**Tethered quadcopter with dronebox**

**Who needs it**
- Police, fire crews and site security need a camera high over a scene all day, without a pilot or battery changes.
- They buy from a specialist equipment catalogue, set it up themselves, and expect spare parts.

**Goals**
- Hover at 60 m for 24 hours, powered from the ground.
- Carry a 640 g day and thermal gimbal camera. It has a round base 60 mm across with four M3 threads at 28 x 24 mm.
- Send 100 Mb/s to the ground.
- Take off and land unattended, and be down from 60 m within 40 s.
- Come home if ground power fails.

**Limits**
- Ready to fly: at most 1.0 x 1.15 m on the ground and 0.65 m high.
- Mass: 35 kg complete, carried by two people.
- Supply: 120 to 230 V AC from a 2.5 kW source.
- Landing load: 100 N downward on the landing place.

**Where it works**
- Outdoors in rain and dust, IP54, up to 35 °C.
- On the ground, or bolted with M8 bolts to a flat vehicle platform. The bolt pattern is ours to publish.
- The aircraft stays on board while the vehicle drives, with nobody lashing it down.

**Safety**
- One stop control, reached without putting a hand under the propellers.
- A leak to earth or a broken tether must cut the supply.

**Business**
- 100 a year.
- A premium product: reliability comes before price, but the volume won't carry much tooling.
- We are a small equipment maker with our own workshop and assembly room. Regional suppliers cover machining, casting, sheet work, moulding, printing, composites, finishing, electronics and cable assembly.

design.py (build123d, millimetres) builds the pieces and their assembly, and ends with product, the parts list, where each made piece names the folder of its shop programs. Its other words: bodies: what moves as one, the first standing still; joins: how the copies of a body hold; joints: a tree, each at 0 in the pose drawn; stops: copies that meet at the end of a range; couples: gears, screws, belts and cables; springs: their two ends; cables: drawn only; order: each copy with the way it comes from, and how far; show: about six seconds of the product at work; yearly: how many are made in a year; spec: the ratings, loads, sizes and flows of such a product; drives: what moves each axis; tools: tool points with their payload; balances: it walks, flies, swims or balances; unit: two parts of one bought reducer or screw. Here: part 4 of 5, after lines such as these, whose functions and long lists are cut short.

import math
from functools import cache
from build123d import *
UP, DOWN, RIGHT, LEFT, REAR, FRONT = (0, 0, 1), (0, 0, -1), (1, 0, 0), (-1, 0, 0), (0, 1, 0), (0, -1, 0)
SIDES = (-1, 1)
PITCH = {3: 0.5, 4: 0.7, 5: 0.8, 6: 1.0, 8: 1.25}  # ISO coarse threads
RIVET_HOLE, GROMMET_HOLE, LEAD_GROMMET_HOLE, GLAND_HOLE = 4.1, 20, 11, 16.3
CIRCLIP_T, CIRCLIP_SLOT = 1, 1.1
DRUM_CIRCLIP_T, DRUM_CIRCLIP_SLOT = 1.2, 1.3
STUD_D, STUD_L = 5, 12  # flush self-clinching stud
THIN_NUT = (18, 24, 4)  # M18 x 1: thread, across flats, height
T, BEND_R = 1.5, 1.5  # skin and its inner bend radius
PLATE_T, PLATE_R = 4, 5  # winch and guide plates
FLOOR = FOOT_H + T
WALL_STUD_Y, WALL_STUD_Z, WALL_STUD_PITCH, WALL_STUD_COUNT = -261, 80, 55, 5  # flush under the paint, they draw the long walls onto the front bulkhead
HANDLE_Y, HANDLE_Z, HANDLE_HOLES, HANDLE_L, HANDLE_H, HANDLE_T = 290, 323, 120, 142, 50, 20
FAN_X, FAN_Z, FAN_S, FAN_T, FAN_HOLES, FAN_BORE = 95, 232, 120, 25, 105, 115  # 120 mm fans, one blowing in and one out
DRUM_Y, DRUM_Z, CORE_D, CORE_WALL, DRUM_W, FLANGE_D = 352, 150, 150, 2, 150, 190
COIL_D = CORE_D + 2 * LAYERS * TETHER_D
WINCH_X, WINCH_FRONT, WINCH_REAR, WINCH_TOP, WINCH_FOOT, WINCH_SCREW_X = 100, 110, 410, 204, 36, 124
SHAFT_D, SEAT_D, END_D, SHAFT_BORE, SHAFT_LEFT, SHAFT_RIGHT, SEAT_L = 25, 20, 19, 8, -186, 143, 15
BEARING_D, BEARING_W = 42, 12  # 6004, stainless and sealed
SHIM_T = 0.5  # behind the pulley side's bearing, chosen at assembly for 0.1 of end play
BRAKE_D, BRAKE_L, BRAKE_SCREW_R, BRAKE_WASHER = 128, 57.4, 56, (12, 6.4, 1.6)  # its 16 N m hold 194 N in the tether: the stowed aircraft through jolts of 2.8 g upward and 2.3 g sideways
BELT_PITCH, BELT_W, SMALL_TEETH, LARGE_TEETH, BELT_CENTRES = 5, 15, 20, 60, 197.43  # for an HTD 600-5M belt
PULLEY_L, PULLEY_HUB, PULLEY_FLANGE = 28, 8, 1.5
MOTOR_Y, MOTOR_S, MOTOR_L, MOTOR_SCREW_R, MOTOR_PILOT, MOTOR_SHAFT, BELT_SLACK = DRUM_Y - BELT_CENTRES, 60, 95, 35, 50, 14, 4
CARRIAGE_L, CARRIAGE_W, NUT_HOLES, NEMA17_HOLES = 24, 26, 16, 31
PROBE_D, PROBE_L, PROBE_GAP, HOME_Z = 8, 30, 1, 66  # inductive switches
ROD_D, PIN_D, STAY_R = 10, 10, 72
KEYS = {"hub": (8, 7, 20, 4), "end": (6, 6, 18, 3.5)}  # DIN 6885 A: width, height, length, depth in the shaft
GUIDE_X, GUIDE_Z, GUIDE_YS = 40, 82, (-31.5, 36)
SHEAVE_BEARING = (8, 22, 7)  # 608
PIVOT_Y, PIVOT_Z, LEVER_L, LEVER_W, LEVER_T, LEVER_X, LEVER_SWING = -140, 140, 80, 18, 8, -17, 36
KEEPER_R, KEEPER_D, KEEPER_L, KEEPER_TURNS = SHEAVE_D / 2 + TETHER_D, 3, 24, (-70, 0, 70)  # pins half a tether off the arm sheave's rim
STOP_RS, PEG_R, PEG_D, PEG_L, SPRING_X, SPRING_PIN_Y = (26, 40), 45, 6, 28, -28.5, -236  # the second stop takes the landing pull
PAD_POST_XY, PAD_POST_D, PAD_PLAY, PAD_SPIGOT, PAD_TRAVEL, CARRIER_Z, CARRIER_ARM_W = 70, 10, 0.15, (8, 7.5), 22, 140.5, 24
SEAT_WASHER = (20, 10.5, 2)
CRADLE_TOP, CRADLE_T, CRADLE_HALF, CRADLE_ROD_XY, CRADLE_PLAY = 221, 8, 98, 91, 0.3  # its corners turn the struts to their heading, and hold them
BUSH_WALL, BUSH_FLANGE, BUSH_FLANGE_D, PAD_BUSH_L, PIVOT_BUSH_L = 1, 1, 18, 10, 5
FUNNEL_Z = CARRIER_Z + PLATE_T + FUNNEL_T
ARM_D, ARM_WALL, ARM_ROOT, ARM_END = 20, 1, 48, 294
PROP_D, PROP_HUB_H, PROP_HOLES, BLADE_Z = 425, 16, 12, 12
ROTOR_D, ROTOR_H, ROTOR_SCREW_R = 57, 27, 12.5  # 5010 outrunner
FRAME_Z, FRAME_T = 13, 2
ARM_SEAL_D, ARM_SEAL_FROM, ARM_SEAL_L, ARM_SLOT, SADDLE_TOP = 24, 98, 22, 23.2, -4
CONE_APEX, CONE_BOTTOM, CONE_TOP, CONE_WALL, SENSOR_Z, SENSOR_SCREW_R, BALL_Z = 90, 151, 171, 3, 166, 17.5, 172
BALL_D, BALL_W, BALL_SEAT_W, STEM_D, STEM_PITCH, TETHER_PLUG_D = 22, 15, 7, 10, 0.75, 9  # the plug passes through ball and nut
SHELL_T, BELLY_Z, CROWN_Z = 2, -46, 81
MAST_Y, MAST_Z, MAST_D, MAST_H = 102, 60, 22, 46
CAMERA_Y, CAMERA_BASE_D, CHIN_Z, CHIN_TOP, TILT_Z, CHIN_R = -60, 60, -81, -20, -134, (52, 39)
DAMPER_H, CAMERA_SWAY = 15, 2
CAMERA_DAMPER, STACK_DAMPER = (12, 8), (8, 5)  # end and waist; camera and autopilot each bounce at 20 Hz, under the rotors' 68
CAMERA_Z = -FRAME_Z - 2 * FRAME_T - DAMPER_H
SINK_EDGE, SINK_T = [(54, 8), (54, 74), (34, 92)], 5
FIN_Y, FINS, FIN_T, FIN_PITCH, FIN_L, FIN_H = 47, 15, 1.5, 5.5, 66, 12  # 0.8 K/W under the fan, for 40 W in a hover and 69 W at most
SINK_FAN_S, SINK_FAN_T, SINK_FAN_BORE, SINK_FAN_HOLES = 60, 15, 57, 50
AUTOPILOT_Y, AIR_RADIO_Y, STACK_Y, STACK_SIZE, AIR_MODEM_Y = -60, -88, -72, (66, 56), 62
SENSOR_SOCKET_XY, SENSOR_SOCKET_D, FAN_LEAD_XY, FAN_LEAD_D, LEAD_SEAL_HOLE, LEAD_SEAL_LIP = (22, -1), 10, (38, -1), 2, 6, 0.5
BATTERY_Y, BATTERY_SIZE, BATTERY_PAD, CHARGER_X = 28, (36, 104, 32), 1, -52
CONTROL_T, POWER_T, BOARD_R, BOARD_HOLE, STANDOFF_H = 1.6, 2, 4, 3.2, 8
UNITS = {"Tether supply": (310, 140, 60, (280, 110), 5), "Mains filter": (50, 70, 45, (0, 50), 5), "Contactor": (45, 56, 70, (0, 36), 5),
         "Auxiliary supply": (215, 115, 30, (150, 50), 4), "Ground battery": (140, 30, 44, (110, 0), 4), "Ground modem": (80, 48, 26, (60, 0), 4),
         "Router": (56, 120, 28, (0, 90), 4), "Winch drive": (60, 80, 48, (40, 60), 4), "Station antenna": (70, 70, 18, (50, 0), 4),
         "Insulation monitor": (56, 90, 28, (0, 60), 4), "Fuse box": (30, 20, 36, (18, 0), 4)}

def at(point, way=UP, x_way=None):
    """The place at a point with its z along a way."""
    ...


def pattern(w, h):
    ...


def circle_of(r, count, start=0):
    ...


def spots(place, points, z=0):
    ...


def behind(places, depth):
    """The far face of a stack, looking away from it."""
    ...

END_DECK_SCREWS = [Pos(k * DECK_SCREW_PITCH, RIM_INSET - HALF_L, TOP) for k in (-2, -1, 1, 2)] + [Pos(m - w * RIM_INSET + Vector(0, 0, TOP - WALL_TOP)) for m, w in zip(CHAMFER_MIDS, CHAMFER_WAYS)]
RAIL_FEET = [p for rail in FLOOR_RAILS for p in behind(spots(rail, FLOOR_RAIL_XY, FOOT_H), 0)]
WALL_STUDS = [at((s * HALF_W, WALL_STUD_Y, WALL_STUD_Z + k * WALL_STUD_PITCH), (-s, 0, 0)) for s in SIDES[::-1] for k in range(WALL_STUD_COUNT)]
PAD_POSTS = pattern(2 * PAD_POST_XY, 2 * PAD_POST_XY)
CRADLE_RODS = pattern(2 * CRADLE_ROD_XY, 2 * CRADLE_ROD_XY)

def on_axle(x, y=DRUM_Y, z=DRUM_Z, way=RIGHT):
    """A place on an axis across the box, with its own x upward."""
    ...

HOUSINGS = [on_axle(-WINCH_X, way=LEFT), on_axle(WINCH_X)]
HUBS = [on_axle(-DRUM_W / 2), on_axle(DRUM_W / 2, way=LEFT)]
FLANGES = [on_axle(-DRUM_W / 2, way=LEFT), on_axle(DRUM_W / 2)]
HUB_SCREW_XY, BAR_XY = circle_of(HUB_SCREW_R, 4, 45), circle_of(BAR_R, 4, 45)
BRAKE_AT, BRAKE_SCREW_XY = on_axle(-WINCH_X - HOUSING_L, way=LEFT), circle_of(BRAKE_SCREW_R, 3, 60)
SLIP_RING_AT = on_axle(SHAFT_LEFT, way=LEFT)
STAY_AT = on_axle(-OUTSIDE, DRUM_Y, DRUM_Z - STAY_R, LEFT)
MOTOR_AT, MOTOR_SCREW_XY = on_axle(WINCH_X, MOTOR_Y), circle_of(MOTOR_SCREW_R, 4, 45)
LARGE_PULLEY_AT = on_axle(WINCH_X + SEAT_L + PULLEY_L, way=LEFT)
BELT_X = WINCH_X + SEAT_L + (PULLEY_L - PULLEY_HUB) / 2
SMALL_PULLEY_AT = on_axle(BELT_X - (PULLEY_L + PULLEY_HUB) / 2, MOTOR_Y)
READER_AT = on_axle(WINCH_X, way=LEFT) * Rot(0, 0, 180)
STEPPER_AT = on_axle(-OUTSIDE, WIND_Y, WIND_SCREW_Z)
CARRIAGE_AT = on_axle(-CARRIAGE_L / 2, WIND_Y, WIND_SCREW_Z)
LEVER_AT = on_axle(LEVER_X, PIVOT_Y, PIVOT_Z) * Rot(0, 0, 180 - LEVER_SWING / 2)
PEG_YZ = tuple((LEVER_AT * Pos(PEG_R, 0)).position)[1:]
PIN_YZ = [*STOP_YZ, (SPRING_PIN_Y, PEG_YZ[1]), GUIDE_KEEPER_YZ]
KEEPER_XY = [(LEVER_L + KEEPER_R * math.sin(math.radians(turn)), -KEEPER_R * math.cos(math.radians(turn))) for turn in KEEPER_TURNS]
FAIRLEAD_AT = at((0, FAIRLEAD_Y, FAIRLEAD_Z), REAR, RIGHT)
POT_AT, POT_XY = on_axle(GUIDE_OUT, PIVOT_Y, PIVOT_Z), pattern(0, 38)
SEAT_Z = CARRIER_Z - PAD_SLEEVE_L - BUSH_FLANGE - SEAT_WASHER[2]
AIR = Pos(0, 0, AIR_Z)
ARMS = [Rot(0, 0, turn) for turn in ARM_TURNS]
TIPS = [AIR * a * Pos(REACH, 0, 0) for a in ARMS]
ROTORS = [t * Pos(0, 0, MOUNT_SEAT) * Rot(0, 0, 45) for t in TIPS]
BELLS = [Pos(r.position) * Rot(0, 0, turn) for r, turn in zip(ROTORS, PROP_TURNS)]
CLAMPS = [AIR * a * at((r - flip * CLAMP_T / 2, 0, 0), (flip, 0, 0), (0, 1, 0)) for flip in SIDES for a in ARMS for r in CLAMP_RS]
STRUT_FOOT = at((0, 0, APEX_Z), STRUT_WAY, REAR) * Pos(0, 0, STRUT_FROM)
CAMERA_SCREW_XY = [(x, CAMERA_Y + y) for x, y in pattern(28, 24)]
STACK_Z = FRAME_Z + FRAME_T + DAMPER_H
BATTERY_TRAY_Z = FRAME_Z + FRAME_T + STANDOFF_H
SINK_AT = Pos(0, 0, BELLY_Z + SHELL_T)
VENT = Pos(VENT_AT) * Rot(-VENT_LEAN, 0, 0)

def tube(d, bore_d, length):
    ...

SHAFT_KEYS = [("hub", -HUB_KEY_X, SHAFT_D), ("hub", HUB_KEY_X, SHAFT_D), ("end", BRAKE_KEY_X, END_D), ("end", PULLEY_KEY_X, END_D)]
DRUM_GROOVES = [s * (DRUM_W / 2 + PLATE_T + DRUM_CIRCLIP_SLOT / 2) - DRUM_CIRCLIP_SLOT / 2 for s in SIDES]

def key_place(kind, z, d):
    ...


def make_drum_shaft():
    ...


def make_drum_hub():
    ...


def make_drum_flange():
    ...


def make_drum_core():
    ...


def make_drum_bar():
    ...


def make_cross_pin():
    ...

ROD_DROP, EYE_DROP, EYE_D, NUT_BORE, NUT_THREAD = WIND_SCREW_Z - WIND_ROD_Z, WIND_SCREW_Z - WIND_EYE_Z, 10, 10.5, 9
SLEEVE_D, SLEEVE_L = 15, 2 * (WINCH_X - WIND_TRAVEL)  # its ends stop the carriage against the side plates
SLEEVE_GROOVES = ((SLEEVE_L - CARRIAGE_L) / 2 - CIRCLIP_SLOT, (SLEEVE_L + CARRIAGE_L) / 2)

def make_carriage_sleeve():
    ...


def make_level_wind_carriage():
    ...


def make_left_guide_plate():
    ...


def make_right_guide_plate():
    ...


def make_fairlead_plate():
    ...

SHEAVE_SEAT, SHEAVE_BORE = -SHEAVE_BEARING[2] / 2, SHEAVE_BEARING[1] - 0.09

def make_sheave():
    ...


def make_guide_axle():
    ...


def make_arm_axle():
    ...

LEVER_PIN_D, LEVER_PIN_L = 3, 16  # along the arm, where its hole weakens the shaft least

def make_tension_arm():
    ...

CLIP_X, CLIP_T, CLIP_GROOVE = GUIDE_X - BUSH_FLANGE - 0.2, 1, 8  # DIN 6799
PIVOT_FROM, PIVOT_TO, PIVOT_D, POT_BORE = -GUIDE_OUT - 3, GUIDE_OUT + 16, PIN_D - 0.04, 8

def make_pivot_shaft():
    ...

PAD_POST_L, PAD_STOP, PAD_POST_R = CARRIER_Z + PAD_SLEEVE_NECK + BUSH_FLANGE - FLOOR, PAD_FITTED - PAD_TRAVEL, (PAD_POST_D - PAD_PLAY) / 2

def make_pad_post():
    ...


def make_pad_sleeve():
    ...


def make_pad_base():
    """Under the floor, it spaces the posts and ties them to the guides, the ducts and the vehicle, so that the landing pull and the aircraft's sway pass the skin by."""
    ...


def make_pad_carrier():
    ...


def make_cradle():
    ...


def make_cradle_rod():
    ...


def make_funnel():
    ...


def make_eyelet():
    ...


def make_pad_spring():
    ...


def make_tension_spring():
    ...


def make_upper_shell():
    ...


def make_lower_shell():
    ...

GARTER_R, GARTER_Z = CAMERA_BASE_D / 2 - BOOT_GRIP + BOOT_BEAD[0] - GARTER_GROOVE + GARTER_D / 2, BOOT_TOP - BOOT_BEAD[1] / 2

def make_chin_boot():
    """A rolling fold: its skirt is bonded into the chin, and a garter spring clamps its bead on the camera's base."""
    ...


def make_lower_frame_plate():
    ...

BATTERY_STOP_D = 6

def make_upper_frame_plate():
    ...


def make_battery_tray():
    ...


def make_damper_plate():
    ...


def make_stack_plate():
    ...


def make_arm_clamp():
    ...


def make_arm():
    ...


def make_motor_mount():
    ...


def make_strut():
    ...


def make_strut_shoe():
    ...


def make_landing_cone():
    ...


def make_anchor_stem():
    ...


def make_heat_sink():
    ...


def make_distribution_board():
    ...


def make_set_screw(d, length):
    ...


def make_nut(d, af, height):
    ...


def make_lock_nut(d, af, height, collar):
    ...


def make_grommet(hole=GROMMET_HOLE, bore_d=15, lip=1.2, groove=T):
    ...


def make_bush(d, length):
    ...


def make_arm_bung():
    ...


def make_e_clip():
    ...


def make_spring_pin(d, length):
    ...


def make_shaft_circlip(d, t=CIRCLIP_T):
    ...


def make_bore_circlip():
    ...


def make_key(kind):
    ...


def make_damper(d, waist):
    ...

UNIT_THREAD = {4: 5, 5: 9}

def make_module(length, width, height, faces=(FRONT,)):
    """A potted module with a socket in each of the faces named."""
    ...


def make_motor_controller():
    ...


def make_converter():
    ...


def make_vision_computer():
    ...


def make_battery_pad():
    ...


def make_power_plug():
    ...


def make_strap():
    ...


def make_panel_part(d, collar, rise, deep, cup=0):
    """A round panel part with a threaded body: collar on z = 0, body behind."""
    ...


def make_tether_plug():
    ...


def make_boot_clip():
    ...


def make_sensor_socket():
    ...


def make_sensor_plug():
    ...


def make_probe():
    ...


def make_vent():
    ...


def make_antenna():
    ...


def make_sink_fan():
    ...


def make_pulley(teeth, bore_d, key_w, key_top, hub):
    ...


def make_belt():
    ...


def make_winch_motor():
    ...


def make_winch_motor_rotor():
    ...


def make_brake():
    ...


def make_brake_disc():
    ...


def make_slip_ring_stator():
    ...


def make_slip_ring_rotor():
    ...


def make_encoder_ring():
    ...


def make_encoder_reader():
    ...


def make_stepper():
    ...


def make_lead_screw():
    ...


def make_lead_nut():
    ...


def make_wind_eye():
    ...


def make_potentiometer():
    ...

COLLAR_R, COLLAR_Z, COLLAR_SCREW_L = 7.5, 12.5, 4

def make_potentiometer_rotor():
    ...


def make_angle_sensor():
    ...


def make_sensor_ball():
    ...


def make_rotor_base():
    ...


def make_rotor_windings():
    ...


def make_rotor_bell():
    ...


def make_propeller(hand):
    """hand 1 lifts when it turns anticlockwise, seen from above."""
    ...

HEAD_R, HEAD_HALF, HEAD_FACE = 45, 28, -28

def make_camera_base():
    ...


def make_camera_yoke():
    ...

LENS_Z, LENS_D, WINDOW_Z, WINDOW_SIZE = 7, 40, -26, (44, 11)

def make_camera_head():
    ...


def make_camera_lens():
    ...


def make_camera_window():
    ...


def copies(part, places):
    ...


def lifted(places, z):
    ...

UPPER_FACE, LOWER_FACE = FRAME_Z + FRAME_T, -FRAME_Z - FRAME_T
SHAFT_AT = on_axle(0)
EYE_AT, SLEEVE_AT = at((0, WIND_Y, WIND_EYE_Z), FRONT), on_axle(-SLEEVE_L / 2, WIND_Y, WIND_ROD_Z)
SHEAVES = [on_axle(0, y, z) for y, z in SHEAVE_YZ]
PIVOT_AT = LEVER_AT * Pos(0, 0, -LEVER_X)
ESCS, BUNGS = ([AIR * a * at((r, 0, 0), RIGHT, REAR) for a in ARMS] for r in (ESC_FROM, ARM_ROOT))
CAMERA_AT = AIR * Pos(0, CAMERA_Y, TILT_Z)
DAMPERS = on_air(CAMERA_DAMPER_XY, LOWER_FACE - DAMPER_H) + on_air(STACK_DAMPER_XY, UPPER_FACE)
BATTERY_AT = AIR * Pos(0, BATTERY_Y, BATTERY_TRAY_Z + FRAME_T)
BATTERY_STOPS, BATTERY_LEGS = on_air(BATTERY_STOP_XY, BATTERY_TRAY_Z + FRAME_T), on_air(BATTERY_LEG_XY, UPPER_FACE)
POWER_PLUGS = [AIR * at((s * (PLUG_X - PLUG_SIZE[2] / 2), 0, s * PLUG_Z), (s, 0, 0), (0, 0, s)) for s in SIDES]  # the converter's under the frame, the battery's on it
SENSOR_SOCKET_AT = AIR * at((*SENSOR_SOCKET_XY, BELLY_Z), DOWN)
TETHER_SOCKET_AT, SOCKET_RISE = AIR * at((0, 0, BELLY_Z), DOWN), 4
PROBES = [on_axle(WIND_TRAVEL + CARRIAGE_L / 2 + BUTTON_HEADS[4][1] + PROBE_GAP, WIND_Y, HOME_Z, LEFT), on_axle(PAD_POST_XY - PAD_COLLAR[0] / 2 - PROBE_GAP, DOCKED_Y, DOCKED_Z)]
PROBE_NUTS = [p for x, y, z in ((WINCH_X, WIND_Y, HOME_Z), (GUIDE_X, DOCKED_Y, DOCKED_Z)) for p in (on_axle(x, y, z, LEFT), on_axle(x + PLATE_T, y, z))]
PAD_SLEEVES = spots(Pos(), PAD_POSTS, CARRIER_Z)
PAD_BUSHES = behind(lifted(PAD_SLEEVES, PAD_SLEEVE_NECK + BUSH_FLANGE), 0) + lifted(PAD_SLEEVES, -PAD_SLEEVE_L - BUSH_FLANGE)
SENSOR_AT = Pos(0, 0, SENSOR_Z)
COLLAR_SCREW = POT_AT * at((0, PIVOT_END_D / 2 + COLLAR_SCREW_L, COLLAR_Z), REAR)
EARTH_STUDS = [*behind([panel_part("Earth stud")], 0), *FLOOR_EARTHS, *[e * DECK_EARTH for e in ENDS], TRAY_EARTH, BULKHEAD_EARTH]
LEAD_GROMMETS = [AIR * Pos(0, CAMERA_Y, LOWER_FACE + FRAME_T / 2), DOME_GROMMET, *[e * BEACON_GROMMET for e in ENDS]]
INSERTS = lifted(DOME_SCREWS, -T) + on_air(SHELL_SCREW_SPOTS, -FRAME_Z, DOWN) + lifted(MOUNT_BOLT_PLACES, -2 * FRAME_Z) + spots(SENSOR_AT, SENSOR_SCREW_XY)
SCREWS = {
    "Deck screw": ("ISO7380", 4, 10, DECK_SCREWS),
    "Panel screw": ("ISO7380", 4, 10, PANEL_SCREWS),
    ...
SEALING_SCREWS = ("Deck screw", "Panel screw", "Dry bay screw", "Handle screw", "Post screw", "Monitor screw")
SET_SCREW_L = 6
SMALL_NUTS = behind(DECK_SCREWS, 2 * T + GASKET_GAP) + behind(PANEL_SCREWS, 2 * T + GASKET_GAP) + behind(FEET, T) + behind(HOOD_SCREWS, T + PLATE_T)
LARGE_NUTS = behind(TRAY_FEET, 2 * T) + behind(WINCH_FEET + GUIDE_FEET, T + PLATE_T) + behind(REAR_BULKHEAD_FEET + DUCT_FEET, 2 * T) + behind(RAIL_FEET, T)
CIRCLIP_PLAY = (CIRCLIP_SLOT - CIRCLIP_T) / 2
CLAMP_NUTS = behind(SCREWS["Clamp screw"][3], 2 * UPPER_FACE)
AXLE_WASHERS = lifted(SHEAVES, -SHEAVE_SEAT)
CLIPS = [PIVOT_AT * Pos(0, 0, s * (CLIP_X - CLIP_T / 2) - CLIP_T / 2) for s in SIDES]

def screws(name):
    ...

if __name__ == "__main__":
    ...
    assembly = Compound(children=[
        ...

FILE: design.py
        *copies(tube(BEARING_D, 27.1, BEARING_W), HOUSINGS),  # Drum bearing outer ring
        *copies(tube(27, SEAT_D, BEARING_W), HOUSINGS),  # Drum bearing inner ring
        HOUSINGS[1] * Pos(0, 0, BEARING_W) * tube(BEARING_D - 0.2, 30, SHIM_T),  # Bearing shim-1
        SHAFT_AT * make_drum_shaft(),  # Drum shaft-1
        *copies(make_key("hub"), [SHAFT_AT * key_place(*k) for k in SHAFT_KEYS[:2]]),  # Hub key
        *copies(make_key("end"), [SHAFT_AT * key_place(*k) for k in SHAFT_KEYS[2:]]),  # End key
        *copies(make_drum_hub(), HUBS),  # Drum hub
        *copies(make_drum_flange(), FLANGES),  # Drum flange
        HUBS[0] * make_drum_core(),  # Drum core-1
        *copies(make_drum_bar(), spots(HUBS[0], BAR_XY)),  # Drum bar
        *copies(make_shaft_circlip(SHAFT_D, DRUM_CIRCLIP_T), [SHAFT_AT * Pos(0, 0, z + CIRCLIP_PLAY) for z in DRUM_GROOVES]),  # Drum circlip
        HUBS[0] * tube(COIL_D, CORE_D, DRUM_W),  # Tether coil-1
        LARGE_PULLEY_AT * make_pulley(LARGE_TEETH, END_D, KEYS["end"][0], END_D / 2 + 2.8, 44),  # Drum pulley-1
        SMALL_PULLEY_AT * make_pulley(SMALL_TEETH, MOTOR_SHAFT, 5, MOTOR_SHAFT / 2 + 2.3, 26),  # Motor pulley-1
        at((BELT_X, MOTOR_Y, DRUM_Z), RIGHT, REAR) * make_belt(),  # Belt-1
        MOTOR_AT * make_winch_motor(),  # Winch motor-1
        MOTOR_AT * make_winch_motor_rotor(),  # Winch motor rotor-1
        BRAKE_AT * make_brake(),  # Brake-1
        BRAKE_AT * make_brake_disc(),  # Brake disc-1
        *copies(tube(*BRAKE_WASHER), spots(BRAKE_AT, BRAKE_SCREW_XY, BRAKE_L)),  # Washer M6
        *copies(tube(10, 5.3, 1), AXLE_WASHERS),  # Washer M5
        SLIP_RING_AT * make_slip_ring_stator(),  # Slip ring stator-1
        SLIP_RING_AT * make_slip_ring_rotor(),  # Slip ring rotor-1
        on_axle(WINCH_X, way=LEFT) * make_encoder_ring(),  # Encoder ring-1
        READER_AT * make_encoder_reader(),  # Encoder reader-1
        STEPPER_AT * make_stepper(),  # Level wind motor-1
        STEPPER_AT * make_lead_screw(),  # Lead screw-1
        CARRIAGE_AT * make_lead_nut(),  # Lead nut-1
        CARRIAGE_AT * make_level_wind_carriage(),  # Level wind carriage-1
        SLEEVE_AT * make_carriage_sleeve(),  # Carriage sleeve-1
        *copies(make_shaft_circlip(SLEEVE_D), [SLEEVE_AT * Pos(0, 0, z + CIRCLIP_PLAY) for z in SLEEVE_GROOVES]),  # Sleeve circlip
        EYE_AT * make_wind_eye(),  # Level wind eye-1
        EYE_AT * Pos(0, 0, CIRCLIP_PLAY - CIRCLIP_SLOT - CARRIAGE_W / 2) * make_shaft_circlip(EYE_D),  # Eye circlip-1
        *copies(make_probe(), PROBES),  # Proximity switch
        *copies(make_nut(PROBE_D, 13, 4), PROBE_NUTS),  # Proximity switch nut

        Location() * make_left_guide_plate(),  # Left guide plate-1
        Location() * make_right_guide_plate(),  # Right guide plate-1
        FAIRLEAD_AT * make_fairlead_plate(),  # Fairlead plate-1
        *copies(make_cross_pin(), [on_axle(-GUIDE_X, y, z) for y, z in PIN_YZ] + [STAY_AT]),  # Cross pin
        *copies(make_sheave(), SHEAVES),  # Sheave
        *copies(tube(SHEAVE_BEARING[1], 12.6, SHEAVE_BEARING[2]), lifted(SHEAVES, SHEAVE_SEAT)),  # Sheave bearing outer ring
        *copies(tube(12.5, SHEAVE_BEARING[0], SHEAVE_BEARING[2]), lifted(SHEAVES, SHEAVE_SEAT)),  # Sheave bearing inner ring
        *copies(make_bore_circlip(), lifted(SHEAVES, CIRCLIP_PLAY - SHEAVE_SEAT)),  # Sheave circlip
        *copies(make_guide_axle(), lifted(SHEAVES[:2], SHEAVE_SEAT)),  # Guide axle
        SHEAVES[2] * Pos(0, 0, SHEAVE_SEAT) * make_arm_axle(),  # Arm axle-1
        *copies(make_lock_nut(5, 8, 4.7, 6.2), lifted(AXLE_WASHERS, 1) + lifted(EARTH_STUDS, T) + lifted(WALL_STUDS, 2 * T)),  # Lock nut M5
        LEVER_AT * make_tension_arm(),  # Tension arm-1
        PIVOT_AT * make_pivot_shaft(),  # Pivot shaft-1
        LEVER_AT * at((-LEVER_PIN_L / 2, 0, LEVER_T / 2), LEFT) * make_spring_pin(LEVER_PIN_D, LEVER_PIN_L),  # Pivot pin-1
        LEVER_AT * Pos(PEG_R, 0, LEVER_T - 1) * make_spring_pin(PEG_D, PEG_L),  # Spring peg-1
        *copies(make_spring_pin(KEEPER_D, KEEPER_L), spots(LEVER_AT, KEEPER_XY, KEEPER_L)),  # Keeper pin
        *copies(make_bush(PIN_D, PIVOT_BUSH_L), [on_axle(s * (GUIDE_X - BUSH_FLANGE), PIVOT_Y, PIVOT_Z, (s, 0, 0)) for s in SIDES]),  # Pivot bush
        *copies(make_e_clip(), CLIPS),  # E-clip
        at((SPRING_X, SPRING_PIN_Y - PIN_D / 2, PEG_YZ[1]), REAR) * make_tension_spring(),  # Tension spring-1
        POT_AT * make_potentiometer(),  # Potentiometer-1
        POT_AT * make_potentiometer_rotor(),  # Potentiometer rotor-1
        COLLAR_SCREW * make_set_screw(3, COLLAR_SCREW_L),  # Collar screw-1
        Location() * make_pad_base(),  # Pad base-1
        *copies(make_pad_post(), spots(Pos(), PAD_POSTS, FLOOR)),  # Pad post
        *copies(make_pad_spring(), spots(Pos(), PAD_POSTS, FLOOR)),  # Pad spring
        *copies(tube(*SEAT_WASHER), spots(Pos(), PAD_POSTS, SEAT_Z)),  # Spring seat
        *copies(make_pad_sleeve(), PAD_SLEEVES),  # Pad sleeve
        *copies(make_nut(*THIN_NUT), lifted(PAD_SLEEVES, PLATE_T)),  # Sleeve nut
        *copies(make_bush(PAD_POST_D, PAD_BUSH_L), PAD_BUSHES),  # Pad bush
        *copies(tube(15, 5.3, 1.2), spots(Pos(), PAD_POSTS, FLOOR + PAD_POST_L)),  # Pad washer
        Pos(0, 0, CARRIER_Z) * make_pad_carrier(),  # Pad carrier-1
        Pos(0, 0, FUNNEL_Z) * make_funnel(),  # Pad funnel-1
        *copies(make_eyelet(), [Pos(0, 0, FUNNEL_Z), FAIRLEAD_AT * Pos(0, 0, PLATE_T)]),  # Tether eyelet
        *copies(make_nut(*THIN_NUT), behind([Pos(0, 0, CARRIER_Z), FAIRLEAD_AT], 0)),  # Eyelet nut
        *copies(make_cradle_rod(), spots(Pos(), CRADLE_RODS, CARRIER_Z + PLATE_T)),  # Cradle rod
        Pos(0, 0, CRADLE_TOP - CRADLE_T) * make_cradle(),  # Cradle-1

        AIR * make_upper_shell(),  # Upper shell-1
        AIR * make_lower_shell(),  # Lower shell-1
        AIR * Pos(0, 0, LOWER_FACE) * make_lower_frame_plate(),  # Lower frame plate-1
        AIR * Pos(0, 0, FRAME_Z) * make_upper_frame_plate(),  # Upper frame plate-1
        AIR * Pos(0, 0, CAMERA_Z) * make_damper_plate(),  # Damper plate-1
        AIR * Pos(0, 0, STACK_Z) * make_stack_plate(),  # Stack plate-1
        *copies(make_damper(*CAMERA_DAMPER), DAMPERS[:4]),  # Damper
        *copies(make_damper(*STACK_DAMPER), DAMPERS[4:]),  # Stack damper
        AIR * Pos(0, CAMERA_Y) * make_chin_boot(),  # Chin boot-1
        AIR * Pos(0, CAMERA_Y, GARTER_Z) * make_boot_clip(),  # Boot clip-1
        *copies(make_arm_clamp(), CLAMPS),  # Arm clamp
        *copies(make_lock_nut(3, 5.5, 2.4, 4), CLAMP_NUTS),  # Clamp nut
        *copies(make_arm(), [AIR * a * at((ARM_ROOT, 0, 0), RIGHT, UP) for a in ARMS]),  # Arm
        *copies(tube(ARM_SEAL_D, ARM_D, ARM_SEAL_L), [AIR * a * at((ARM_SEAL_FROM, 0, 0), RIGHT) for a in ARMS]),  # Arm seal
        *copies(make_arm_bung(), BUNGS),  # Arm bung
        *copies(make_motor_mount(), TIPS),  # Motor mount
        *copies(make_rotor_base(), ROTORS),  # Rotor motor base
        *copies(make_rotor_windings(), ROTORS),  # Rotor motor windings
        *copies(make_rotor_bell(), BELLS),  # Rotor motor bell
        *copies(make_propeller(-1), lifted(BELLS[0::2], ROTOR_H)),  # Propeller CW
        *copies(make_propeller(1), lifted(BELLS[1::2], ROTOR_H)),  # Propeller CCW
        *copies(make_strut_shoe(), TIPS),  # Strut shoe
        *copies(make_strut(), [a * STRUT_FOOT for a in ARMS]),  # Landing strut
        Pos(0, 0, CONE_BOTTOM) * make_landing_cone(),  # Landing cone-1
        SENSOR_AT * make_angle_sensor(),  # Tether angle sensor-1
        Pos(0, 0, BALL_Z) * make_sensor_ball(),  # Sensor ball-1
        Pos(0, 0, BALL_Z) * make_anchor_stem(),  # Anchor stem-1
        Pos(0, 0, BALL_Z + BALL_W / 2) * make_nut(STEM_D, 16, 5),  # Anchor nut-1
        TETHER_SOCKET_AT * make_panel_part(TETHER_PLUG_D, 11.5, SOCKET_RISE, 14, 6),  # Tether socket-1
        AIR * SINK_AT * make_nut(TETHER_PLUG_D, 12, 3),  # Tether socket nut-1
        TETHER_SOCKET_AT * Pos(0, 0, SOCKET_RISE) * make_tether_plug(),  # Tether plug-1
        SENSOR_SOCKET_AT * make_sensor_socket(),  # Sensor socket-1
        AIR * SINK_AT * Pos(*SENSOR_SOCKET_XY) * make_nut(SENSOR_SOCKET_D, 12, 2.5),  # Sensor socket nut-1
        SENSOR_SOCKET_AT * Pos(0, 0, 3) * make_sensor_plug(),  # Sensor plug-1
        AIR * Pos(*FAN_LEAD_XY, BELLY_Z + SHELL_T / 2) * make_grommet(LEAD_SEAL_HOLE, FAN_LEAD_D, LEAD_SEAL_LIP, SHELL_T),  # Lead seal-1
        AIR * SINK_AT * make_heat_sink(),  # Heat sink-1
        AIR * SINK_AT * Pos(0, FIN_Y, -FIN_H - SINK_FAN_T) * make_sink_fan(),  # Sink fan-1
        AIR * SINK_AT * Pos(0, 0, SINK_T) * make_converter(),  # Bus converter-1
        POWER_PLUGS[0] * make_power_plug(),  # Converter plug-1
        *copies(make_grommet(LEAD_GROMMET_HOLE, 7, 1, SHELL_T), LEAD_GROMMETS),  # Lead grommet
        AIR * Pos(0, 0, STANDOFF_H - FRAME_Z) * make_distribution_board(),  # Distribution board-1
        *copies(make_motor_controller(), ESCS),  # Motor controller
        AIR * Pos(0, AIR_RADIO_Y, STACK_Z + FRAME_T) * make_module(36, 24, 9, [LEFT]),  # Backup radio-1
        AIR * Pos(0, AIR_MODEM_Y, -FRAME_Z) * make_module(44, 30, 10),  # Air modem-1
        AIR * Pos(0, 0, BATTERY_TRAY_Z) * make_battery_tray(),  # Battery tray-1
        *copies(tube(BATTERY_STOP_D, 3, STANDOFF_H), BATTERY_LEGS),  # Tray leg
        BATTERY_AT * make_battery_pad(),  # Battery pad-1
        BATTERY_AT * Pos(0, 0, BATTERY_PAD) * make_module(*BATTERY_SIZE),  # Backup battery-1
        POWER_PLUGS[1] * make_power_plug(),  # Battery plug-1
        *copies(tube(BATTERY_STOP_D, 3, STANDOFF_H), BATTERY_STOPS),  # Battery stop
        AIR * Pos(CHARGER_X, 0, UPPER_FACE) * make_module(20, 42, 9, [FRONT, REAR]),  # Charger-1
        BATTERY_AT * make_strap(),  # Battery strap-1
        AIR * SINK_AT * Pos(0, 0, SINK_T) * make_vision_computer(),  # Vision computer-1
        AIR * Pos(0, AUTOPILOT_Y, STACK_Z + FRAME_T) * make_module(44, 30, 11, [LEFT, RIGHT]),  # Autopilot-1
        AIR * VENT * make_vent(),  # Vent-1
        AIR * Pos(0, MAST_Y, MAST_Z) * make_antenna(),  # Antenna post-1
        AIR * at((0, MAST_Y, MAST_Z - 4), DOWN) * make_nut(8, 11, 3),  # Antenna nut-1

        AIR * Pos(0, CAMERA_Y, CAMERA_Z) * make_camera_base(),  # Camera base-1
        CAMERA_AT * make_camera_yoke(),  # Camera yoke-1
        CAMERA_AT * make_camera_head(),  # Camera head-1
        CAMERA_AT * at((0, HEAD_FACE, LENS_Z), FRONT) * make_camera_lens(),  # Camera lens-1
        CAMERA_AT * Pos(0, HEAD_FACE + 2, WINDOW_Z) * make_camera_window(),  # Camera window-1

        *screws("Deck screw"),  # Deck screw
        *screws("Panel screw"),  # Panel screw
        *screws("Hood screw"),  # Hood screw
        *screws("Foot screw"),  # Foot screw
        *screws("Floor screw"),  # Floor screw
        *screws("Base screw"),  # Base screw
        *screws("Rail screw"),  # Rail screw
        *screws("Dry bay screw"),  # Dry bay screw
        *screws("Handle screw"),  # Handle screw
        *screws("Monitor screw"),  # Monitor screw
        *screws("Fan screw"),  # Fan screw
        *screws("Unit screw"),  # Unit screw
        *screws("Board screw"),  # Board screw
        *screws("Tray screw"),  # Tray screw
        *screws("Radome screw"),  # Radome screw
        *screws("Post screw"),  # Post screw
        *screws("Housing screw"),  # Housing screw
        *screws("Hub screw"),  # Hub screw
        *screws("Bar screw"),  # Bar screw
        *screws("Tie screw"),  # Tie screw
        *screws("Motor screw"),  # Motor screw
        *screws("Brake screw"),  # Brake screw
        *screws("Guard screw"),  # Guard screw
        *screws("Reader screw"),  # Reader screw
        *screws("Stepper screw"),  # Stepper screw
        *screws("Carriage screw"),  # Carriage screw
        *screws("Target screw"),  # Target screw
        *screws("Pin screw"),  # Pin screw
        *screws("Guide axle screw"),  # Guide axle screw
        *screws("Arm axle screw"),  # Arm axle screw
        *screws("Potentiometer screw"),  # Potentiometer screw
        *screws("Pad screw"),  # Pad screw
        *screws("Cradle screw"),  # Cradle screw
        *screws("Clamp screw"),  # Clamp screw
        *screws("Locating screw"),  # Locating screw
        *screws("Damper screw"),  # Damper screw
        *screws("Camera screw"),  # Camera screw
        *screws("Computer screw"),  # Computer screw
        *screws("Sink screw"),  # Sink screw
        *screws("Converter screw"),  # Converter screw
        *screws("Sink fan screw"),  # Sink fan screw
        *screws("Shell screw"),  # Shell screw
        *screws("Rotor screw"),  # Rotor screw
        *screws("Mount screw"),  # Mount screw
        *screws("Sensor screw"),  # Sensor screw
        *screws("Propeller screw"),  # Propeller screw
    ])


def each(name, first=1, last=None):
    """Copy names: each("Arm", 4) gives the first four, each("Arm", 2, 3) the second and third."""
    return [f"{name}-{k}" for k in (range(first, last + 1) if last else range(1, first + 1))]


def every(name):
    return each(name, len(SCREWS[name][3]))


def ones(*names):
    return [f"{name}-1" for name in names]


def made(name, material, finish, **more):
    return {name: {"folder": name.lower().replace(" ", "_"), "material": material, "finish": finish, **more}}


def bought(name, what, material=None, finish=None, grams=None, threads=None, **more):
    data = {"bought": what, "material": material, "finish": finish, "grams": grams, "threads": threads, **more}
    return {name: {key: value for key, value in data.items() if value is not None}}


def thread(d, start, end, male=False, pitch=None):
    return {"male": male, "d": d, "pitch": pitch or PITCH[d], "from": list(start), "to": list(end)}


def taps(d, points, z0, z1):
    return [thread(d, (x, y, z0), (x, y, z1)) for x, y in points]


def unit(name, what, finish, grams, material="aluminium"):
    hole_pattern, d = UNITS[name][3:]
    return bought(name, what, material, finish, grams, taps(d, pattern(*hole_pattern), 0, UNIT_THREAD[d]))


def panel_unit(name, what, finish, grams, d, height, pitch):
    return {**bought(name, what, "PA6", finish, grams, [thread(d, (0, 0, 0), (0, 0, -12), True, pitch)]),
            **bought(f"{name} nut", f"panel nut M{d} x {pitch}", "brass", "nickel", round(d * height / (10 if d > 16 else 18), 1), [thread(d, (0, 0, 0), (0, 0, height), pitch=pitch)])}


def sealing_screw(name):
    """For the holes into the front bay. The O-ring lies in a groove under the head and isn't drawn"""
    _, d, length, _ = SCREWS[name]
    grams = round(d * d * (length + 1.2 * d) / 190, 1)
    return bought(name, f"button head sealing screw M{d} x {length}, O-ring under the head", "stainless steel 304", "stainless steel", grams, [thread(d, (0, 0, 0), (0, 0, -length), True)])


def set_screw_hole(inner, outer, z):
    return [thread(5, (0, outer, z), (0, inner, z))]


SHEET, BAR, STAINLESS, LAMINATE, FOAM, ACETAL = "aluminium 5052-H32", "aluminium 6061-T6", "stainless steel 303", "aluminium 7075-T6", "foam", "acetal (POM)"
SPRING_STEEL = "stainless spring steel 301"
PAINT, INNER_PAINT, SHELL_PAINT, CARBON = "#b9b9b9 paint", "#6c6c6e paint", "#c4c4c4 paint", "#3a3a3c anodised"
ROTOR_MOTOR = "rainproof 5010 brushless outrunner motor, 360 KV, 25 V 30 A"
WINCH_MOTOR = "brushless servo motor 60 mm, 24 V 200 W, 1.27 N m rated, 3.8 peak, 1500 rpm, IP65, keyed shaft 14"
BRAKE = "spring-applied holding brake with flange and sealing band, 16 N m, bore 19, 24 V 30 W"
ENCODER = "magnetic ring encoder, ring 64 with bore 25, 25600 steps, 5 V, IP67"
SLIP_RING = "shaft-end slip ring, 4 ways, 600 V 10 A, IP65"
STEPPER = "NEMA 17 stepper motor, 1.7 A, sealed, with lead screw Tr8 x 2 of 200 and nut"
POT = "hollow-shaft potentiometer 10k, bore 8 with collar, IP67"
ANGLE_SENSOR = "two-axis Hall angle sensor with ball joint, 5 V, 1 kN"
CAMERA = "gimbal camera with two brushless servo motors, 40 x zoom and thermal, 12 to 28 V 20 W"
DRIVE = "brushless servo drive 24 V, 12 A rated, 35 A peak, IP65"
TETHER_PLUG = "push-pull plug and panel socket, 9 across, 2 poles, 600 V 8 A, IP68"
RADIO = "telemetry radio with built-in antenna, 5 V 1 W, self-adhesive"

PIECES = {}
for entry in [
    *[made(n, SHEET, PAINT) for n in ("Right wall", "Left wall", "End wall", "Rear wall", "Front deck", "Rear deck", "Connector panel", "Winch hood")],
    *[made(n, SHEET, INNER_PAINT) for n in ("Floor", "Front bulkhead", "Rear bulkhead", "Cable duct", "Upright")],
    *[made(n, SHEET, "aluminium") for n in ("Electronics tray", "Belt guard", "Left winch plate", "Right winch plate", "Left guide plate", "Right guide plate", "Drum flange", "Pad carrier",
                                           "Fairlead plate", "Handle plate")],
    made("Pad funnel", SHEET, "grey anodised"),
    *[made(n, FOAM, "light grey rubber") for n in ("Deck gasket", "Panel gasket")],
    *[made(n, "PA12", SHELL_PAINT) for n in ("Upper shell", "Lower shell", "Radome")],
    made("Landing cone", "PA12", "grey plastic"), made("Strut shoe", "PA12", "black plastic"), made("Chin boot", "rubber EPDM", "black rubber"),
    *[made(n, BAR, "aluminium") for n in ("Guard post", "Brake housing", "Bearing housing", "Drum hub", "Drum core", "Drum bar", "Tension arm", "Cradle rod", "Pad sleeve", "Pad base", "Floor rail", "Winch rail")],
    made("Tie rod", BAR, "grey anodised"),
    *[made(n, BAR, "black anodised") for n in ("Arm clamp", "Heat sink")],
    *[made(n, BAR, "#55555a anodised") for n in ("Motor mount", "Guard rail")],
    *[made(n, STAINLESS, "stainless steel") for n in ("Drum shaft", "Cross pin", "Guide axle", "Arm axle", "Pivot shaft", "Anchor stem", "Tether eyelet", "Pad post")],
    *[made(n, "stainless steel 304", "stainless steel") for n in ("Cross tube", "Pad spring", "Tension spring")],
    *[made(n, ACETAL, "white plastic") for n in ("Sheave", "Level wind carriage", "Carriage sleeve", "Cradle")],
    *[made(n, LAMINATE, CARBON) for n in ("Lower frame plate", "Upper frame plate", "Damper plate", "Stack plate", "Battery tray", "Arm", "Landing strut")],
    *[made(n, "FR4", "green plastic") for n in ("Control board", "Distribution board")],
    *[bought(n, f"{standard} M{d}x{length}", finish="stainless steel") for n, (standard, d, length, _) in SCREWS.items() if n not in SEALING_SCREWS],
    *[sealing_screw(n) for n in SEALING_SCREWS],
    bought("Set screw", f"ISO4026 M5x{SET_SCREW_L}", finish="stainless steel"), bought("Collar screw", f"ISO4026 M3x{COLLAR_SCREW_L}", finish="stainless steel"),
    bought("Clinch nut M4", "CLINCH M4"), bought("Clinch nut M5", "CLINCH M5"), bought("Insert", "INSERT M3x4"), bought("Earth stud", f"STUD M{STUD_D}x{STUD_L}"),
    bought("Wall stud", f"STUD M{STUD_D}x{STUD_L}", finish=PAINT),
    bought("Lock nut M5", "ISO7040 M5", finish="stainless steel"), bought("Clamp nut", "ISO10511 M3", finish="stainless steel"),
    *[bought(n, "thin nut M18 x 1, 24 across flats, 4 high", STAINLESS, "stainless steel", 7.5, [thread(THIN_NUT[0], (0, 0, 0), (0, 0, THIN_NUT[2]), pitch=1)]) for n in ("Eyelet nut", "Sleeve nut")],
    *[bought(f"Washer M{d}", f"ISO7089 M{d}", finish="stainless steel") for d in (5, 6)],
    bought("Spring seat", "ISO7089 M10", finish="stainless steel"), bought("Anchor nut", "ISO4035 M10x0.75", finish="stainless steel"), bought("Proximity switch nut", "ISO4035 M8x1", finish="stainless steel"),
    *[bought(n, f"slotted spring pin ISO 8752 {d} x {length}, stainless", SPRING_STEEL, "stainless steel", round(d * d * length / 272, 2))
      for n, d, length in (("Pivot pin", LEVER_PIN_D, LEVER_PIN_L), ("Spring peg", PEG_D, PEG_L), ("Keeper pin", KEEPER_D, KEEPER_L))],
    bought("E-clip", f"DIN6799 {CLIP_GROOVE}", finish="stainless steel"), bought("Sheave circlip", "bore circlip DIN 472 22 x 1, stainless", SPRING_STEEL, "stainless steel", 1),
    bought("Sleeve circlip", "shaft circlip DIN 471 15 x 1, stainless", SPRING_STEEL, "stainless steel", 0.7), bought("Eye circlip", "shaft circlip DIN 471 10 x 1, stainless", SPRING_STEEL, "stainless steel", 0.35),
    bought("Drum circlip", "shaft circlip DIN 471 25 x 1.2, stainless", SPRING_STEEL, "stainless steel", 1.9),
    bought("Bearing shim", "shim ring DIN 988 30 x 42 x 0.5", "stainless steel 304", "stainless steel", 2.6),
    *[bought(f"{n} bearing {ring} ring", f"BEARING {size}") for n, size in (("Drum", 6004), ("Sheave", 608)) for ring in ("inner", "outer")],
    bought("Rivet", "sealed blind rivet 4 x 8, dome, aluminium, grip 1.5 to 3.5", "aluminium", "aluminium", 0.7, set=True),
    bought("Vehicle insert", "closed-end rivet nut M8, flat head", "stainless steel 304", "stainless steel", 10, taps(8, [(0, 0)], -4, -15), set=True),
    bought("Gasket spacer", "round spacer M4 x 2, bore 4.3, outside 8", "aluminium 6061", "aluminium", 0.2),
    bought("Pad washer", "large washer ISO 7093 M5", "stainless steel 304", "stainless steel", 1.5),
    bought("Hub key", "parallel key DIN 6885 A 8 x 7 x 20", "stainless steel 316", "stainless steel", 8),
    bought("End key", "parallel key DIN 6885 A 6 x 6 x 18", "stainless steel 316", "stainless steel", 5),
    bought("Standoff", "hexagon standoff M3 x 8, female", "brass", "nickel", 1.2, taps(3, [(0, 0)], 0, STANDOFF_H)),
    bought("Pivot bush", "polymer flanged bush, bore 10, outside 12, 5 long", "acetal (POM)", "dark grey plastic", 0.45),
    bought("Pad bush", "polymer flanged bush, bore 10, outside 12, 10 long", "acetal (POM)", "dark grey plastic", 0.7),
    bought("Handle", "bridge handle, 120 between M6 inserts", "PA6-GF30", "black plastic", 75, taps(6, pattern(HANDLE_HOLES, 0), 0, 12)),
    bought("Foot", "tapered rubber foot with a moulded-in washer, 20 across and 10 high, for an M4 screw", "rubber", "black rubber", 3.4),
    bought("Rail plug", "ribbed end plug for a 14 tube", "LDPE", "black plastic", 0.7),
    bought("Grommet", "rubber grommet for a 20 hole", "rubber EPDM", "black rubber", 2),
    bought("Lead grommet", "rubber grommet for an 11 hole in walls of 1.5 to 2", "rubber EPDM", "black rubber", 0.5),
    bought("Arm seal", "rubber sleeve, bore 20, wall 2, 22 long", "rubber EPDM", "black rubber", 3.5),
    bought("Arm bung", "rubber cable bung for an 18 bore, slit for three leads", "rubber EPDM", "black rubber", 2),
    bought("Boot clip", "garter spring clip for a 62 neck, 2 section, stainless", SPRING_STEEL, "stainless steel", 1.5, flexible=True),
    bought("Lead seal", "sealing grommet for a 6 hole and a 2 lead, IP67", "rubber EPDM", "black rubber", 0.3),
    bought("Vent", "self-adhesive membrane vent 10 across, IP67", "PA6", "grey plastic", 0.4),
    bought("Gland", "cable gland M16, IP68, with a seal insert to suit its cables", "PA6", "black plastic", 7, [thread(16, (0, 0, 0), (0, 0, -8), True, 1.5)]),
    bought("Gland nut", "lock nut M16 x 1.5", "PA6", "black plastic", 1.5, [thread(16, (0, 0, 0), (0, 0, 5), pitch=1.5)]),
    *[bought(n, what, "silicone", "black rubber", grams, taps(3, [(0, 0)], 0, 3.5) + taps(3, [(0, 0)], DAMPER_H, DAMPER_H - 3.5)) for n, what, grams in (
        ("Damper", "waisted silicone mount 12 x 15, two M3 holes, 2.6 N/mm", 2.2), ("Stack damper", "waisted silicone gel mount 8 x 15, two M3 holes, 0.3 N/mm", 1.2))],
    bought("Beacon", "self-adhesive infrared landing beacon 24 V 1 W", "PC", "white plastic", 12),
    bought("Fan", "sealed fan 120 square, 25 deep, 24 V 4 W, IP55", "PBT-GF30", "black plastic", 172),
    bought("Sink fan", "potted fan 60 square, 15 deep, 24 V 2.5 W, IP68, with a finger guard moulded in", "PBT-GF30", "black plastic", 45),
    bought("Filter hood", "louvred filter hood for a 120 fan, IP54", "ASA", "dark grey plastic", 90, taps(4, pattern(FAN_HOLES, FAN_HOLES), 0, 9)),
    panel_unit("Mains inlet", "sealed mains inlet 250 V 25 A, 2 poles and earth", "black plastic", 35, 24, 4, 1.5),
    panel_unit("Breaker", "thermal circuit breaker 250 V 25 A, with boot", "black plastic", 18, 12, 3, 1),
    panel_unit("Network socket", "sealed RJ45 feed-through socket", "black plastic", 20, 20, 3, 1.5),
    panel_unit("Stop button", "sealed latching stop switch for a 22 hole, 30 head, 2 NC, 24 V 3 A, IP67", "red plastic", 51, 22, 6, 1.5),
    panel_unit("Battery switch", "sealed latching push switch for a 22 hole, 1 NO, 24 V 3 A", "black plastic", 38, 22, 6, 1.5),
    bought("Proximity switch", "inductive switch M8 x 30, 2 mm on all metals, NPN, 24 V, IP67", "stainless steel 303", "stainless steel", 9, [thread(PROBE_D, (0, 0, -1), (0, 0, -PROBE_L), True, 1)]),
    panel_unit("Start button", "sealed push button 16 mm, 1 NO, 24 V 2 A", "dark grey plastic", 14, 16, 3, 1),
    unit("Tether supply", "AC/DC supply, 120 to 230 V in, 400 V 2000 W out, with discharge", "aluminium", 3000),
    unit("Mains filter", "mains filter 250 V 25 A", "zinc steel", 260),
    unit("Contactor", "contactor 2 poles, 250 V 25 A, coil 24 V 4 W", "grey plastic", 230),
    unit("Auxiliary supply", "cased power supply, 120 to 230 V in, 24 V 350 W out", "aluminium", 763),
    unit("Ground battery", "lithium buffer battery 24 V 52 Wh, 35 A peak, with charger, protection, thermistor and an on/off input", "blue plastic", 400),
    unit("Fuse box", "covered fuse box 32 V with two blade fuses, 2 A and 5 A", "black plastic", 25, "PA6"),
    unit("Ground modem", "power-line modem 100 Mb/s with 400 V coupler, 24 V 4 W", "black anodised", 110),
    unit("Router", "Ethernet switch and Wi-Fi router, 24 V 6 W", "black anodised", 220),
    unit("Winch drive", DRIVE, "#b0b0b0 paint", 260),
    bought("Winch drive fins", DRIVE, "aluminium", "black anodised", 50),
    unit("Station antenna", "GNSS and Wi-Fi antenna with receiver, 5 V 1 W", "black plastic", 90),
    unit("Insulation monitor", "insulation monitor for 400 V DC with two 6 A fuses and an alarm relay, 24 V 3 W", "grey plastic", 130),
    bought("Ground radio", RADIO, "ABS", "grey plastic", 15),
    bought("Tether coil", "tether cable 3 mm, 2 x 0.5 mm2 with aramid, 600 V 5 A, 70 m", "copper and aramid in PTFE", "black rubber", 850),
    bought("Drum pulley", "timing pulley HTD 5M, 60 teeth, 15 mm belt, bore 19, keyway", "aluminium 6061", "aluminium", 380, set_screw_hole(END_D / 2, 22, PULLEY_HUB / 2)),
    bought("Motor pulley", "timing pulley HTD 5M, 20 teeth, 15 mm belt, bore 14, keyway", "aluminium 6061", "aluminium", 38, set_screw_hole(MOTOR_SHAFT / 2, 13, PULLEY_HUB / 2)),
    bought("Belt", "timing belt HTD 600-5M-15, 120 teeth", "rubber", "black rubber", 30.5, flexible=True),
    bought("Winch motor", WINCH_MOTOR, "aluminium and steel", "black anodised", 950, taps(5, MOTOR_SCREW_XY, 0, -9)),
    bought("Winch motor rotor", WINCH_MOTOR, "steel", "steel", 350),
    bought("Brake", BRAKE, "mild steel S235", "zinc steel", 3200), bought("Brake disc", BRAKE, "steel hub, aluminium disc with linings", "black plastic", 255),
    bought("Slip ring stator", SLIP_RING, "aluminium", "black anodised", 130),
    bought("Slip ring rotor", SLIP_RING, "aluminium", "aluminium", 60, set_screw_hole(END_D / 2, 15, -6)),
    bought("Encoder ring", ENCODER, "stainless steel 430", "stainless steel", 254, set_screw_hole(SHAFT_D / 2, 19.5, 15)),
    bought("Encoder reader", ENCODER, "zinc", "zinc", 32),
    bought("Level wind motor", STEPPER, "aluminium and steel", "black anodised", 274, taps(3, pattern(NEMA17_HOLES, NEMA17_HOLES), 0, -4.5)),
    bought("Lead screw", STEPPER, "stainless steel 304", "stainless steel", 67), bought("Lead nut", STEPPER, "brass", "brass", 14),
    bought("Level wind eye", "flanged ceramic guide eyelet, 10 across, bore 5, with a clip groove", "alumina", "pink plastic", 6),
    bought("Potentiometer", POT, "PBT-GF30", "black plastic", 12), bought("Potentiometer rotor", POT, "PBT-GF30", "grey plastic", 4, [thread(3, (0, COLLAR_R, COLLAR_Z), (0, POT_BORE / 2, COLLAR_Z))]),
    bought("Rotor motor base", ROTOR_MOTOR, "aluminium 7075", "black anodised", 24.9, taps(3, circle_of(ROTOR_SCREW_R, 4), 0, 4)),
    bought("Rotor motor windings", ROTOR_MOTOR, "copper on silicon steel", "copper", 74.8),
    bought("Rotor motor bell", ROTOR_MOTOR, "aluminium and steel", "#55555a anodised", 78.3, taps(3, pattern(PROP_HOLES, 0), ROTOR_H, ROTOR_H - 4.5)),
    *[bought(f"Propeller {hand}", f"carbon propeller 425 x 147, two blades, {hand}", "carbon composite", "#b4b4b4 plastic", 28) for hand in ("CW", "CCW")],
    bought("Tether angle sensor", ANGLE_SENSOR, "aluminium", "black anodised", 22), bought("Sensor ball", ANGLE_SENSOR, "stainless steel 420", "stainless steel", 28),
    panel_unit("Tether socket", TETHER_PLUG, "black plastic", 4, TETHER_PLUG_D, 3, 0.5), bought("Tether plug", TETHER_PLUG, "PA6", "black plastic", 5),
    bought("Sensor socket", "panel socket M8, A-coded, 4 poles, IP67, with its O-ring", "brass", "nickel", 6.3, [thread(SENSOR_SOCKET_D, (0, 0, 0), (0, 0, -12), True, 0.75), thread(8, (0, 0, 3), (0, 0, -4), pitch=1)]),
    bought("Sensor socket nut", "panel nut M10 x 0.75", "brass", "nickel", 1, [thread(SENSOR_SOCKET_D, (0, 0, 0), (0, 0, 2.5), pitch=0.75)]),
    bought("Sensor plug", "moulded cable plug M8, A-coded, 4 poles, IP67", "TPU", "black plastic", 6, [thread(8, (0, 0, 0), (0, 0, -6.5), True, 1)]),
    bought("Bus converter", "isolated bus converter 400 V to 25 V, 1750 W, 97%", "aluminium", "black plastic", 140),
    bought("Motor controller", "brushless speed controller 25 V 40 A in a round case for an 18 bore, with plugs on its leads", "aluminium", "black anodised", 32),
    bought("Backup radio", RADIO, "ABS", "grey plastic", 15),
    bought("Air modem", "power-line modem 100 Mb/s with 400 V coupler, 5 V 3 W, self-adhesive", "aluminium", "aluminium", 30),
    bought("Backup battery", "lithium polymer battery 22.2 V 1800 mAh 50 C, with protection, balance lead and thermistor", "lithium polymer", "blue plastic", 280),
    bought("Battery pad", "non-slip foam pad 36 x 104 x 1, adhesive on one side", "foam", "black rubber", 1),
    *[bought(n, "round nylon standoff M3 x 8, 6 across, female", "PA6", "white plastic", 0.2, taps(3, [(0, 0)], 0, STANDOFF_H)) for n in ("Battery stop", "Tray leg")],
    bought("Charger", "balance charger for 6 lithium cells, 25 V in, 1 A, with thermistor input and reverse blocking, self-adhesive", "aluminium", "black anodised", 18),
    *[bought(n, "keyed plug and socket XT90, 90 A, with a self-adhesive pad under one half", "PA6", "yellow plastic", 15) for n in ("Battery plug", "Converter plug")],
    bought("Battery strap", "hook-and-loop strap 16 wide", "webbing", "black fabric", 4, flexible=True),
    bought("Vision computer", "vision computer 25 V 15 W with Ethernet, cooled through its base", "aluminium", "black anodised", 85),
    bought("Autopilot", "autopilot with inertial sensors and current-limited outputs, 5 V 2.5 W, self-adhesive", "aluminium", "orange anodised", 30),
    bought("Antenna post", "helical GNSS antenna 22 x 46, M8 stud", "PC", SHELL_PAINT, 20, [thread(8, (0, 0, 0), (0, 0, -11), True, 0.75)]),
    bought("Antenna nut", "panel nut M8 x 0.75", "brass", "nickel", 1, [thread(8, (0, 0, 0), (0, 0, 3), pitch=0.75)]),
    bought("Camera base", CAMERA, "aluminium", "#9a9a9a paint", 190, taps(3, [(x, y - CAMERA_Y) for x, y in CAMERA_SCREW_XY], 0, -5)),
    bought("Camera yoke", CAMERA, "aluminium", SHELL_PAINT, 110), bought("Camera head", CAMERA, "aluminium", "#9a9a9a paint", 310),
    bought("Camera lens", CAMERA, "germanium", "#101014 paint", 25), bought("Camera window", CAMERA, "glass", "#101014 paint", 5),
]:
    PIECES.update(entry)

CORNERS = ("front left", "front right", "rear right", "rear left")
PROPELLERS = ("Propeller CW-1", "Propeller CCW-1", "Propeller CW-2", "Propeller CCW-2")
SHEAVE_BODIES = ("front guide", "rear guide", "arm sheave")
BODIES = {
    "box": ["Floor-1"],
    "drum": ones("Drum shaft", "Drum core", "Tether coil", "Drum pulley", "Brake disc", "Slip ring rotor", "Encoder ring") + each("Drum bearing inner ring", 2) + each("Hub key", 2) + each("End key", 2)
    + each("Drum hub", 2) + each("Drum flange", 2) + each("Drum bar", 4) + each("Drum circlip", 2) + every("Hub screw") + every("Bar screw") + each("Set screw", 2) + ["Set screw-4"],
    "winch rotor": ones("Winch motor rotor", "Motor pulley") + ["Set screw-3"],
    "lead screw": ones("Lead screw"),
    "carriage": ones("Level wind carriage", "Carriage sleeve", "Lead nut", "Level wind eye", "Eye circlip", "Target screw") + each("Sleeve circlip", 2) + every("Carriage screw"),
    "tension arm": ones("Tension arm", "Pivot shaft", "Pivot pin", "Spring peg", "Arm axle", "Arm axle screw", "Potentiometer rotor", "Collar screw") + each("E-clip", 2) + each("Keeper pin", 3)
    + ["Sheave bearing inner ring-3", "Washer M5-3", "Lock nut M5-3"],
    **{body: [f"Sheave-{k}", f"Sheave bearing outer ring-{k}", f"Sheave circlip-{k}"] for k, body in enumerate(SHEAVE_BODIES, 1)},
    "pad": ones("Pad carrier", "Pad funnel", "Tether eyelet", "Eyelet nut", "Cradle") + [c for n in ("Pad sleeve", "Sleeve nut", "Spring seat", "Cradle rod") for c in each(n, 4)]
    + each("Pad bush", 8) + every("Cradle screw"),
    "aircraft": ones("Lower frame plate", "Upper frame plate", "Upper shell", "Lower shell", "Damper plate", "Stack plate", "Landing cone", "Tether angle sensor", "Heat sink", "Bus converter", "Battery pad",
                     "Distribution board", "Backup radio", "Air modem", "Backup battery", "Battery plug", "Battery strap", "Vision computer", "Autopilot", "Antenna post", "Antenna nut", "Camera base",
                     "Sink fan", "Converter plug", "Charger", "Vent", "Tether socket", "Tether socket nut", "Tether plug", "Sensor socket", "Sensor socket nut", "Sensor plug", "Lead seal", "Lead grommet",
                     "Chin boot", "Boot clip", "Battery tray")
    + [c for n in ("Arm", "Arm seal", "Arm bung", "Motor mount", "Rotor motor base", "Rotor motor windings", "Strut shoe", "Landing strut", "Motor controller", "Damper", "Stack damper") for c in each(n, 4)]
    + [c for n in ("Clamp", "Locating", "Damper", "Camera", "Computer", "Sink", "Sink fan", "Converter", "Shell", "Rotor", "Mount", "Sensor", "Tray") for c in every(f"{n} screw")]
    + each("Tray leg", 3) + each("Arm clamp", 16) + each("Clamp nut", 16) + each("Insert", 5, len(INSERTS)) + each("Standoff", 5, 8) + each("Battery stop", 2) + each("Board screw", 9, 18),
    **{f"{corner} rotor": [f"Rotor motor bell-{k + 1}", PROPELLERS[k], *each("Propeller screw", 2 * k + 1, 2 * k + 2)] for k, corner in enumerate(CORNERS)},
    "anchor": ones("Sensor ball", "Anchor stem", "Anchor nut"),
    "camera yoke": ones("Camera yoke"),
    "camera head": ones("Camera head", "Camera lens", "Camera window"),
}

END_DECK_NUT_HOSTS = [["End wall-1"] * len(END_DECK_SCREWS) + ["Left wall-1", "Right wall-1"] + ["Front bulkhead-1"] * 2, ["Rear wall-1"] * len(END_DECK_SCREWS) + ["Right wall-1", "Left wall-1"] + ["Rear bulkhead-1"] * 2]
WINCH_PLATES, GUIDE_PLATES = ones("Left winch plate", "Right winch plate"), ones("Left guide plate", "Right guide plate")
HOSTS = {  # the piece that each pressed-in nut or insert sits in
    **dict(zip(each("Clinch nut M4", len(SMALL_NUTS)), sum(END_DECK_NUT_HOSTS, []) + ["End wall-1"] + ["Left wall-1"] * 6 + ["Floor-1"] * 4 + [p for p in WINCH_PLATES for _ in range(2)])),
    **dict(zip(each("Clinch nut M5", len(LARGE_NUTS)), ["Electronics tray-1"] * 4 + [p for p in WINCH_PLATES for _ in range(3)] + 3 * GUIDE_PLATES + ["Rear bulkhead-1"] * 4
               + ["Cable duct-2"] * 2 + ["Cable duct-1"] * 2 + ["Floor-1"] * len(RAIL_FEET))),
    **dict(zip(each("Insert", len(INSERTS)), ["Radome-1"] * 4 + ["Upper shell-1"] * 4 + [s for s in each("Strut shoe", 4) for _ in range(2)] + ["Landing cone-1"] * 3)),
}
# The front bulkhead's flanges are bedded in sealant, and a bead closes the front bay's laps, mitres and bend reliefs; heat sink and motor lead ports are sealed likewise. It isn't drawn
# Shoes, struts and cone are bonded while the shoes are screwed to the finished airframe, which serves as their jig; the gear then comes off as one
# Screws of drum, brake and aircraft, set screws, base and rail screws and the thin nuts get threadlocker, unless they end in a lock nut; it isn't listed
JOINS = [
    *[[nut, host, "press"] for nut, host in HOSTS.items()],  # the inserts are pressed in hot, and melt their seats
    *[[stud, host, "press"] for stud, host in zip(each("Earth stud", 7), ones("Connector panel", "Floor", "Floor", "Front deck", "Rear deck", "Electronics tray", "Front bulkhead"))],
    *[[stud, ("Right wall-1", "Left wall-1")[k // WALL_STUD_COUNT], "press"] for k, stud in enumerate(each("Wall stud", len(WALL_STUDS)))],
    *[[nut, "Floor-1", "crimp"] for nut in each("Vehicle insert", 4)],
    *[[f"Cross tube-{k // 2 + 1}", f"Guard post-{k + 1}", "glue"] for k in range(4)],
    *[[f"Rail plug-{k + 1}", f"Guard rail-{k % 2 + 1}", "press"] for k in range(4)],
    *[[f"Beacon-{k}", f"Upright-{k}", "glue"] for k in (1, 2)],
    *[[plate, wall, "glue"] for plate, wall in zip(each("Handle plate", 6), ones("Right wall", "Right wall", "End wall", "Left wall", "Left wall", "Rear wall"))], ["Ground radio-1", "Rear deck-1", "glue"],
    *[[f"Drum bearing inner ring-{k}", "Drum shaft-1", "press"] for k in (1, 2)],
    ["Drum bearing outer ring-1", "Brake housing-1", "press"], ["Drum bearing outer ring-2", "Bearing housing-1", "press"],
    ["Level wind eye-1", "Level wind carriage-1", "press"], ["Carriage sleeve-1", "Level wind carriage-1", "press"],
    *[[f"Sheave bearing outer ring-{k}", f"Sheave-{k}", "press"] for k in (1, 2, 3)],
    *[[bush, plate, "press"] for bush, plate in zip(each("Pivot bush", 2), GUIDE_PLATES)], *[[bush, sleeve, "press"] for bush, sleeve in zip(each("Pad bush", 8), 2 * each("Pad sleeve", 4))],
    *[[clip, "Drum shaft-1", "snap"] for clip in each("Drum circlip", 2)], *[[pin, "Tension arm-1", "press"] for pin in each("Keeper pin", 3)],
    *[[f"Sheave circlip-{k}", f"Sheave-{k}", "snap"] for k in (1, 2, 3)], *[[clip, "Carriage sleeve-1", "snap"] for clip in each("Sleeve circlip", 2)], ["Eye circlip-1", "Level wind eye-1", "snap"],
    ["Pivot pin-1", "Tension arm-1", "press"], ["Spring peg-1", "Tension arm-1", "press"],
    *[[clip, "Pivot shaft-1", "snap"] for clip in each("E-clip", 2)],
    *[[f"Arm-{k}", f"{other}-{k}", how] for k in range(1, 5) for other, how in (("Motor mount", "glue"), ("Arm seal", "glue"), ("Arm bung", "press"), ("Motor controller", "glue"))],
    *[[f"Landing strut-{k}", other, "glue"] for k in range(1, 5) for other in (f"Strut shoe-{k}", "Landing cone-1")],
    ["Chin boot-1", "Lower shell-1", "glue"], ["Chin boot-1", "Camera base-1", "press"], ["Boot clip-1", "Chin boot-1", "clamp"], ["Battery pad-1", "Battery tray-1", "glue"],
    *[[name, "Stack plate-1", "glue"] for name in ones("Backup radio", "Autopilot")], *[[name, "Lower frame plate-1", "glue"] for name in ones("Air modem", "Converter plug")],
    *[[name, "Upper frame plate-1", "glue"] for name in ones("Battery plug", "Charger")], ["Battery strap-1", "Backup battery-1", "tie"], ["Vent-1", "Upper shell-1", "glue"],
]


def joint(name, kind, on, moves, point, axis, **more):
    return {"name": name, "type": kind, "on": on, "moves": moves, "at": list(point), "axis": list(axis), **more}
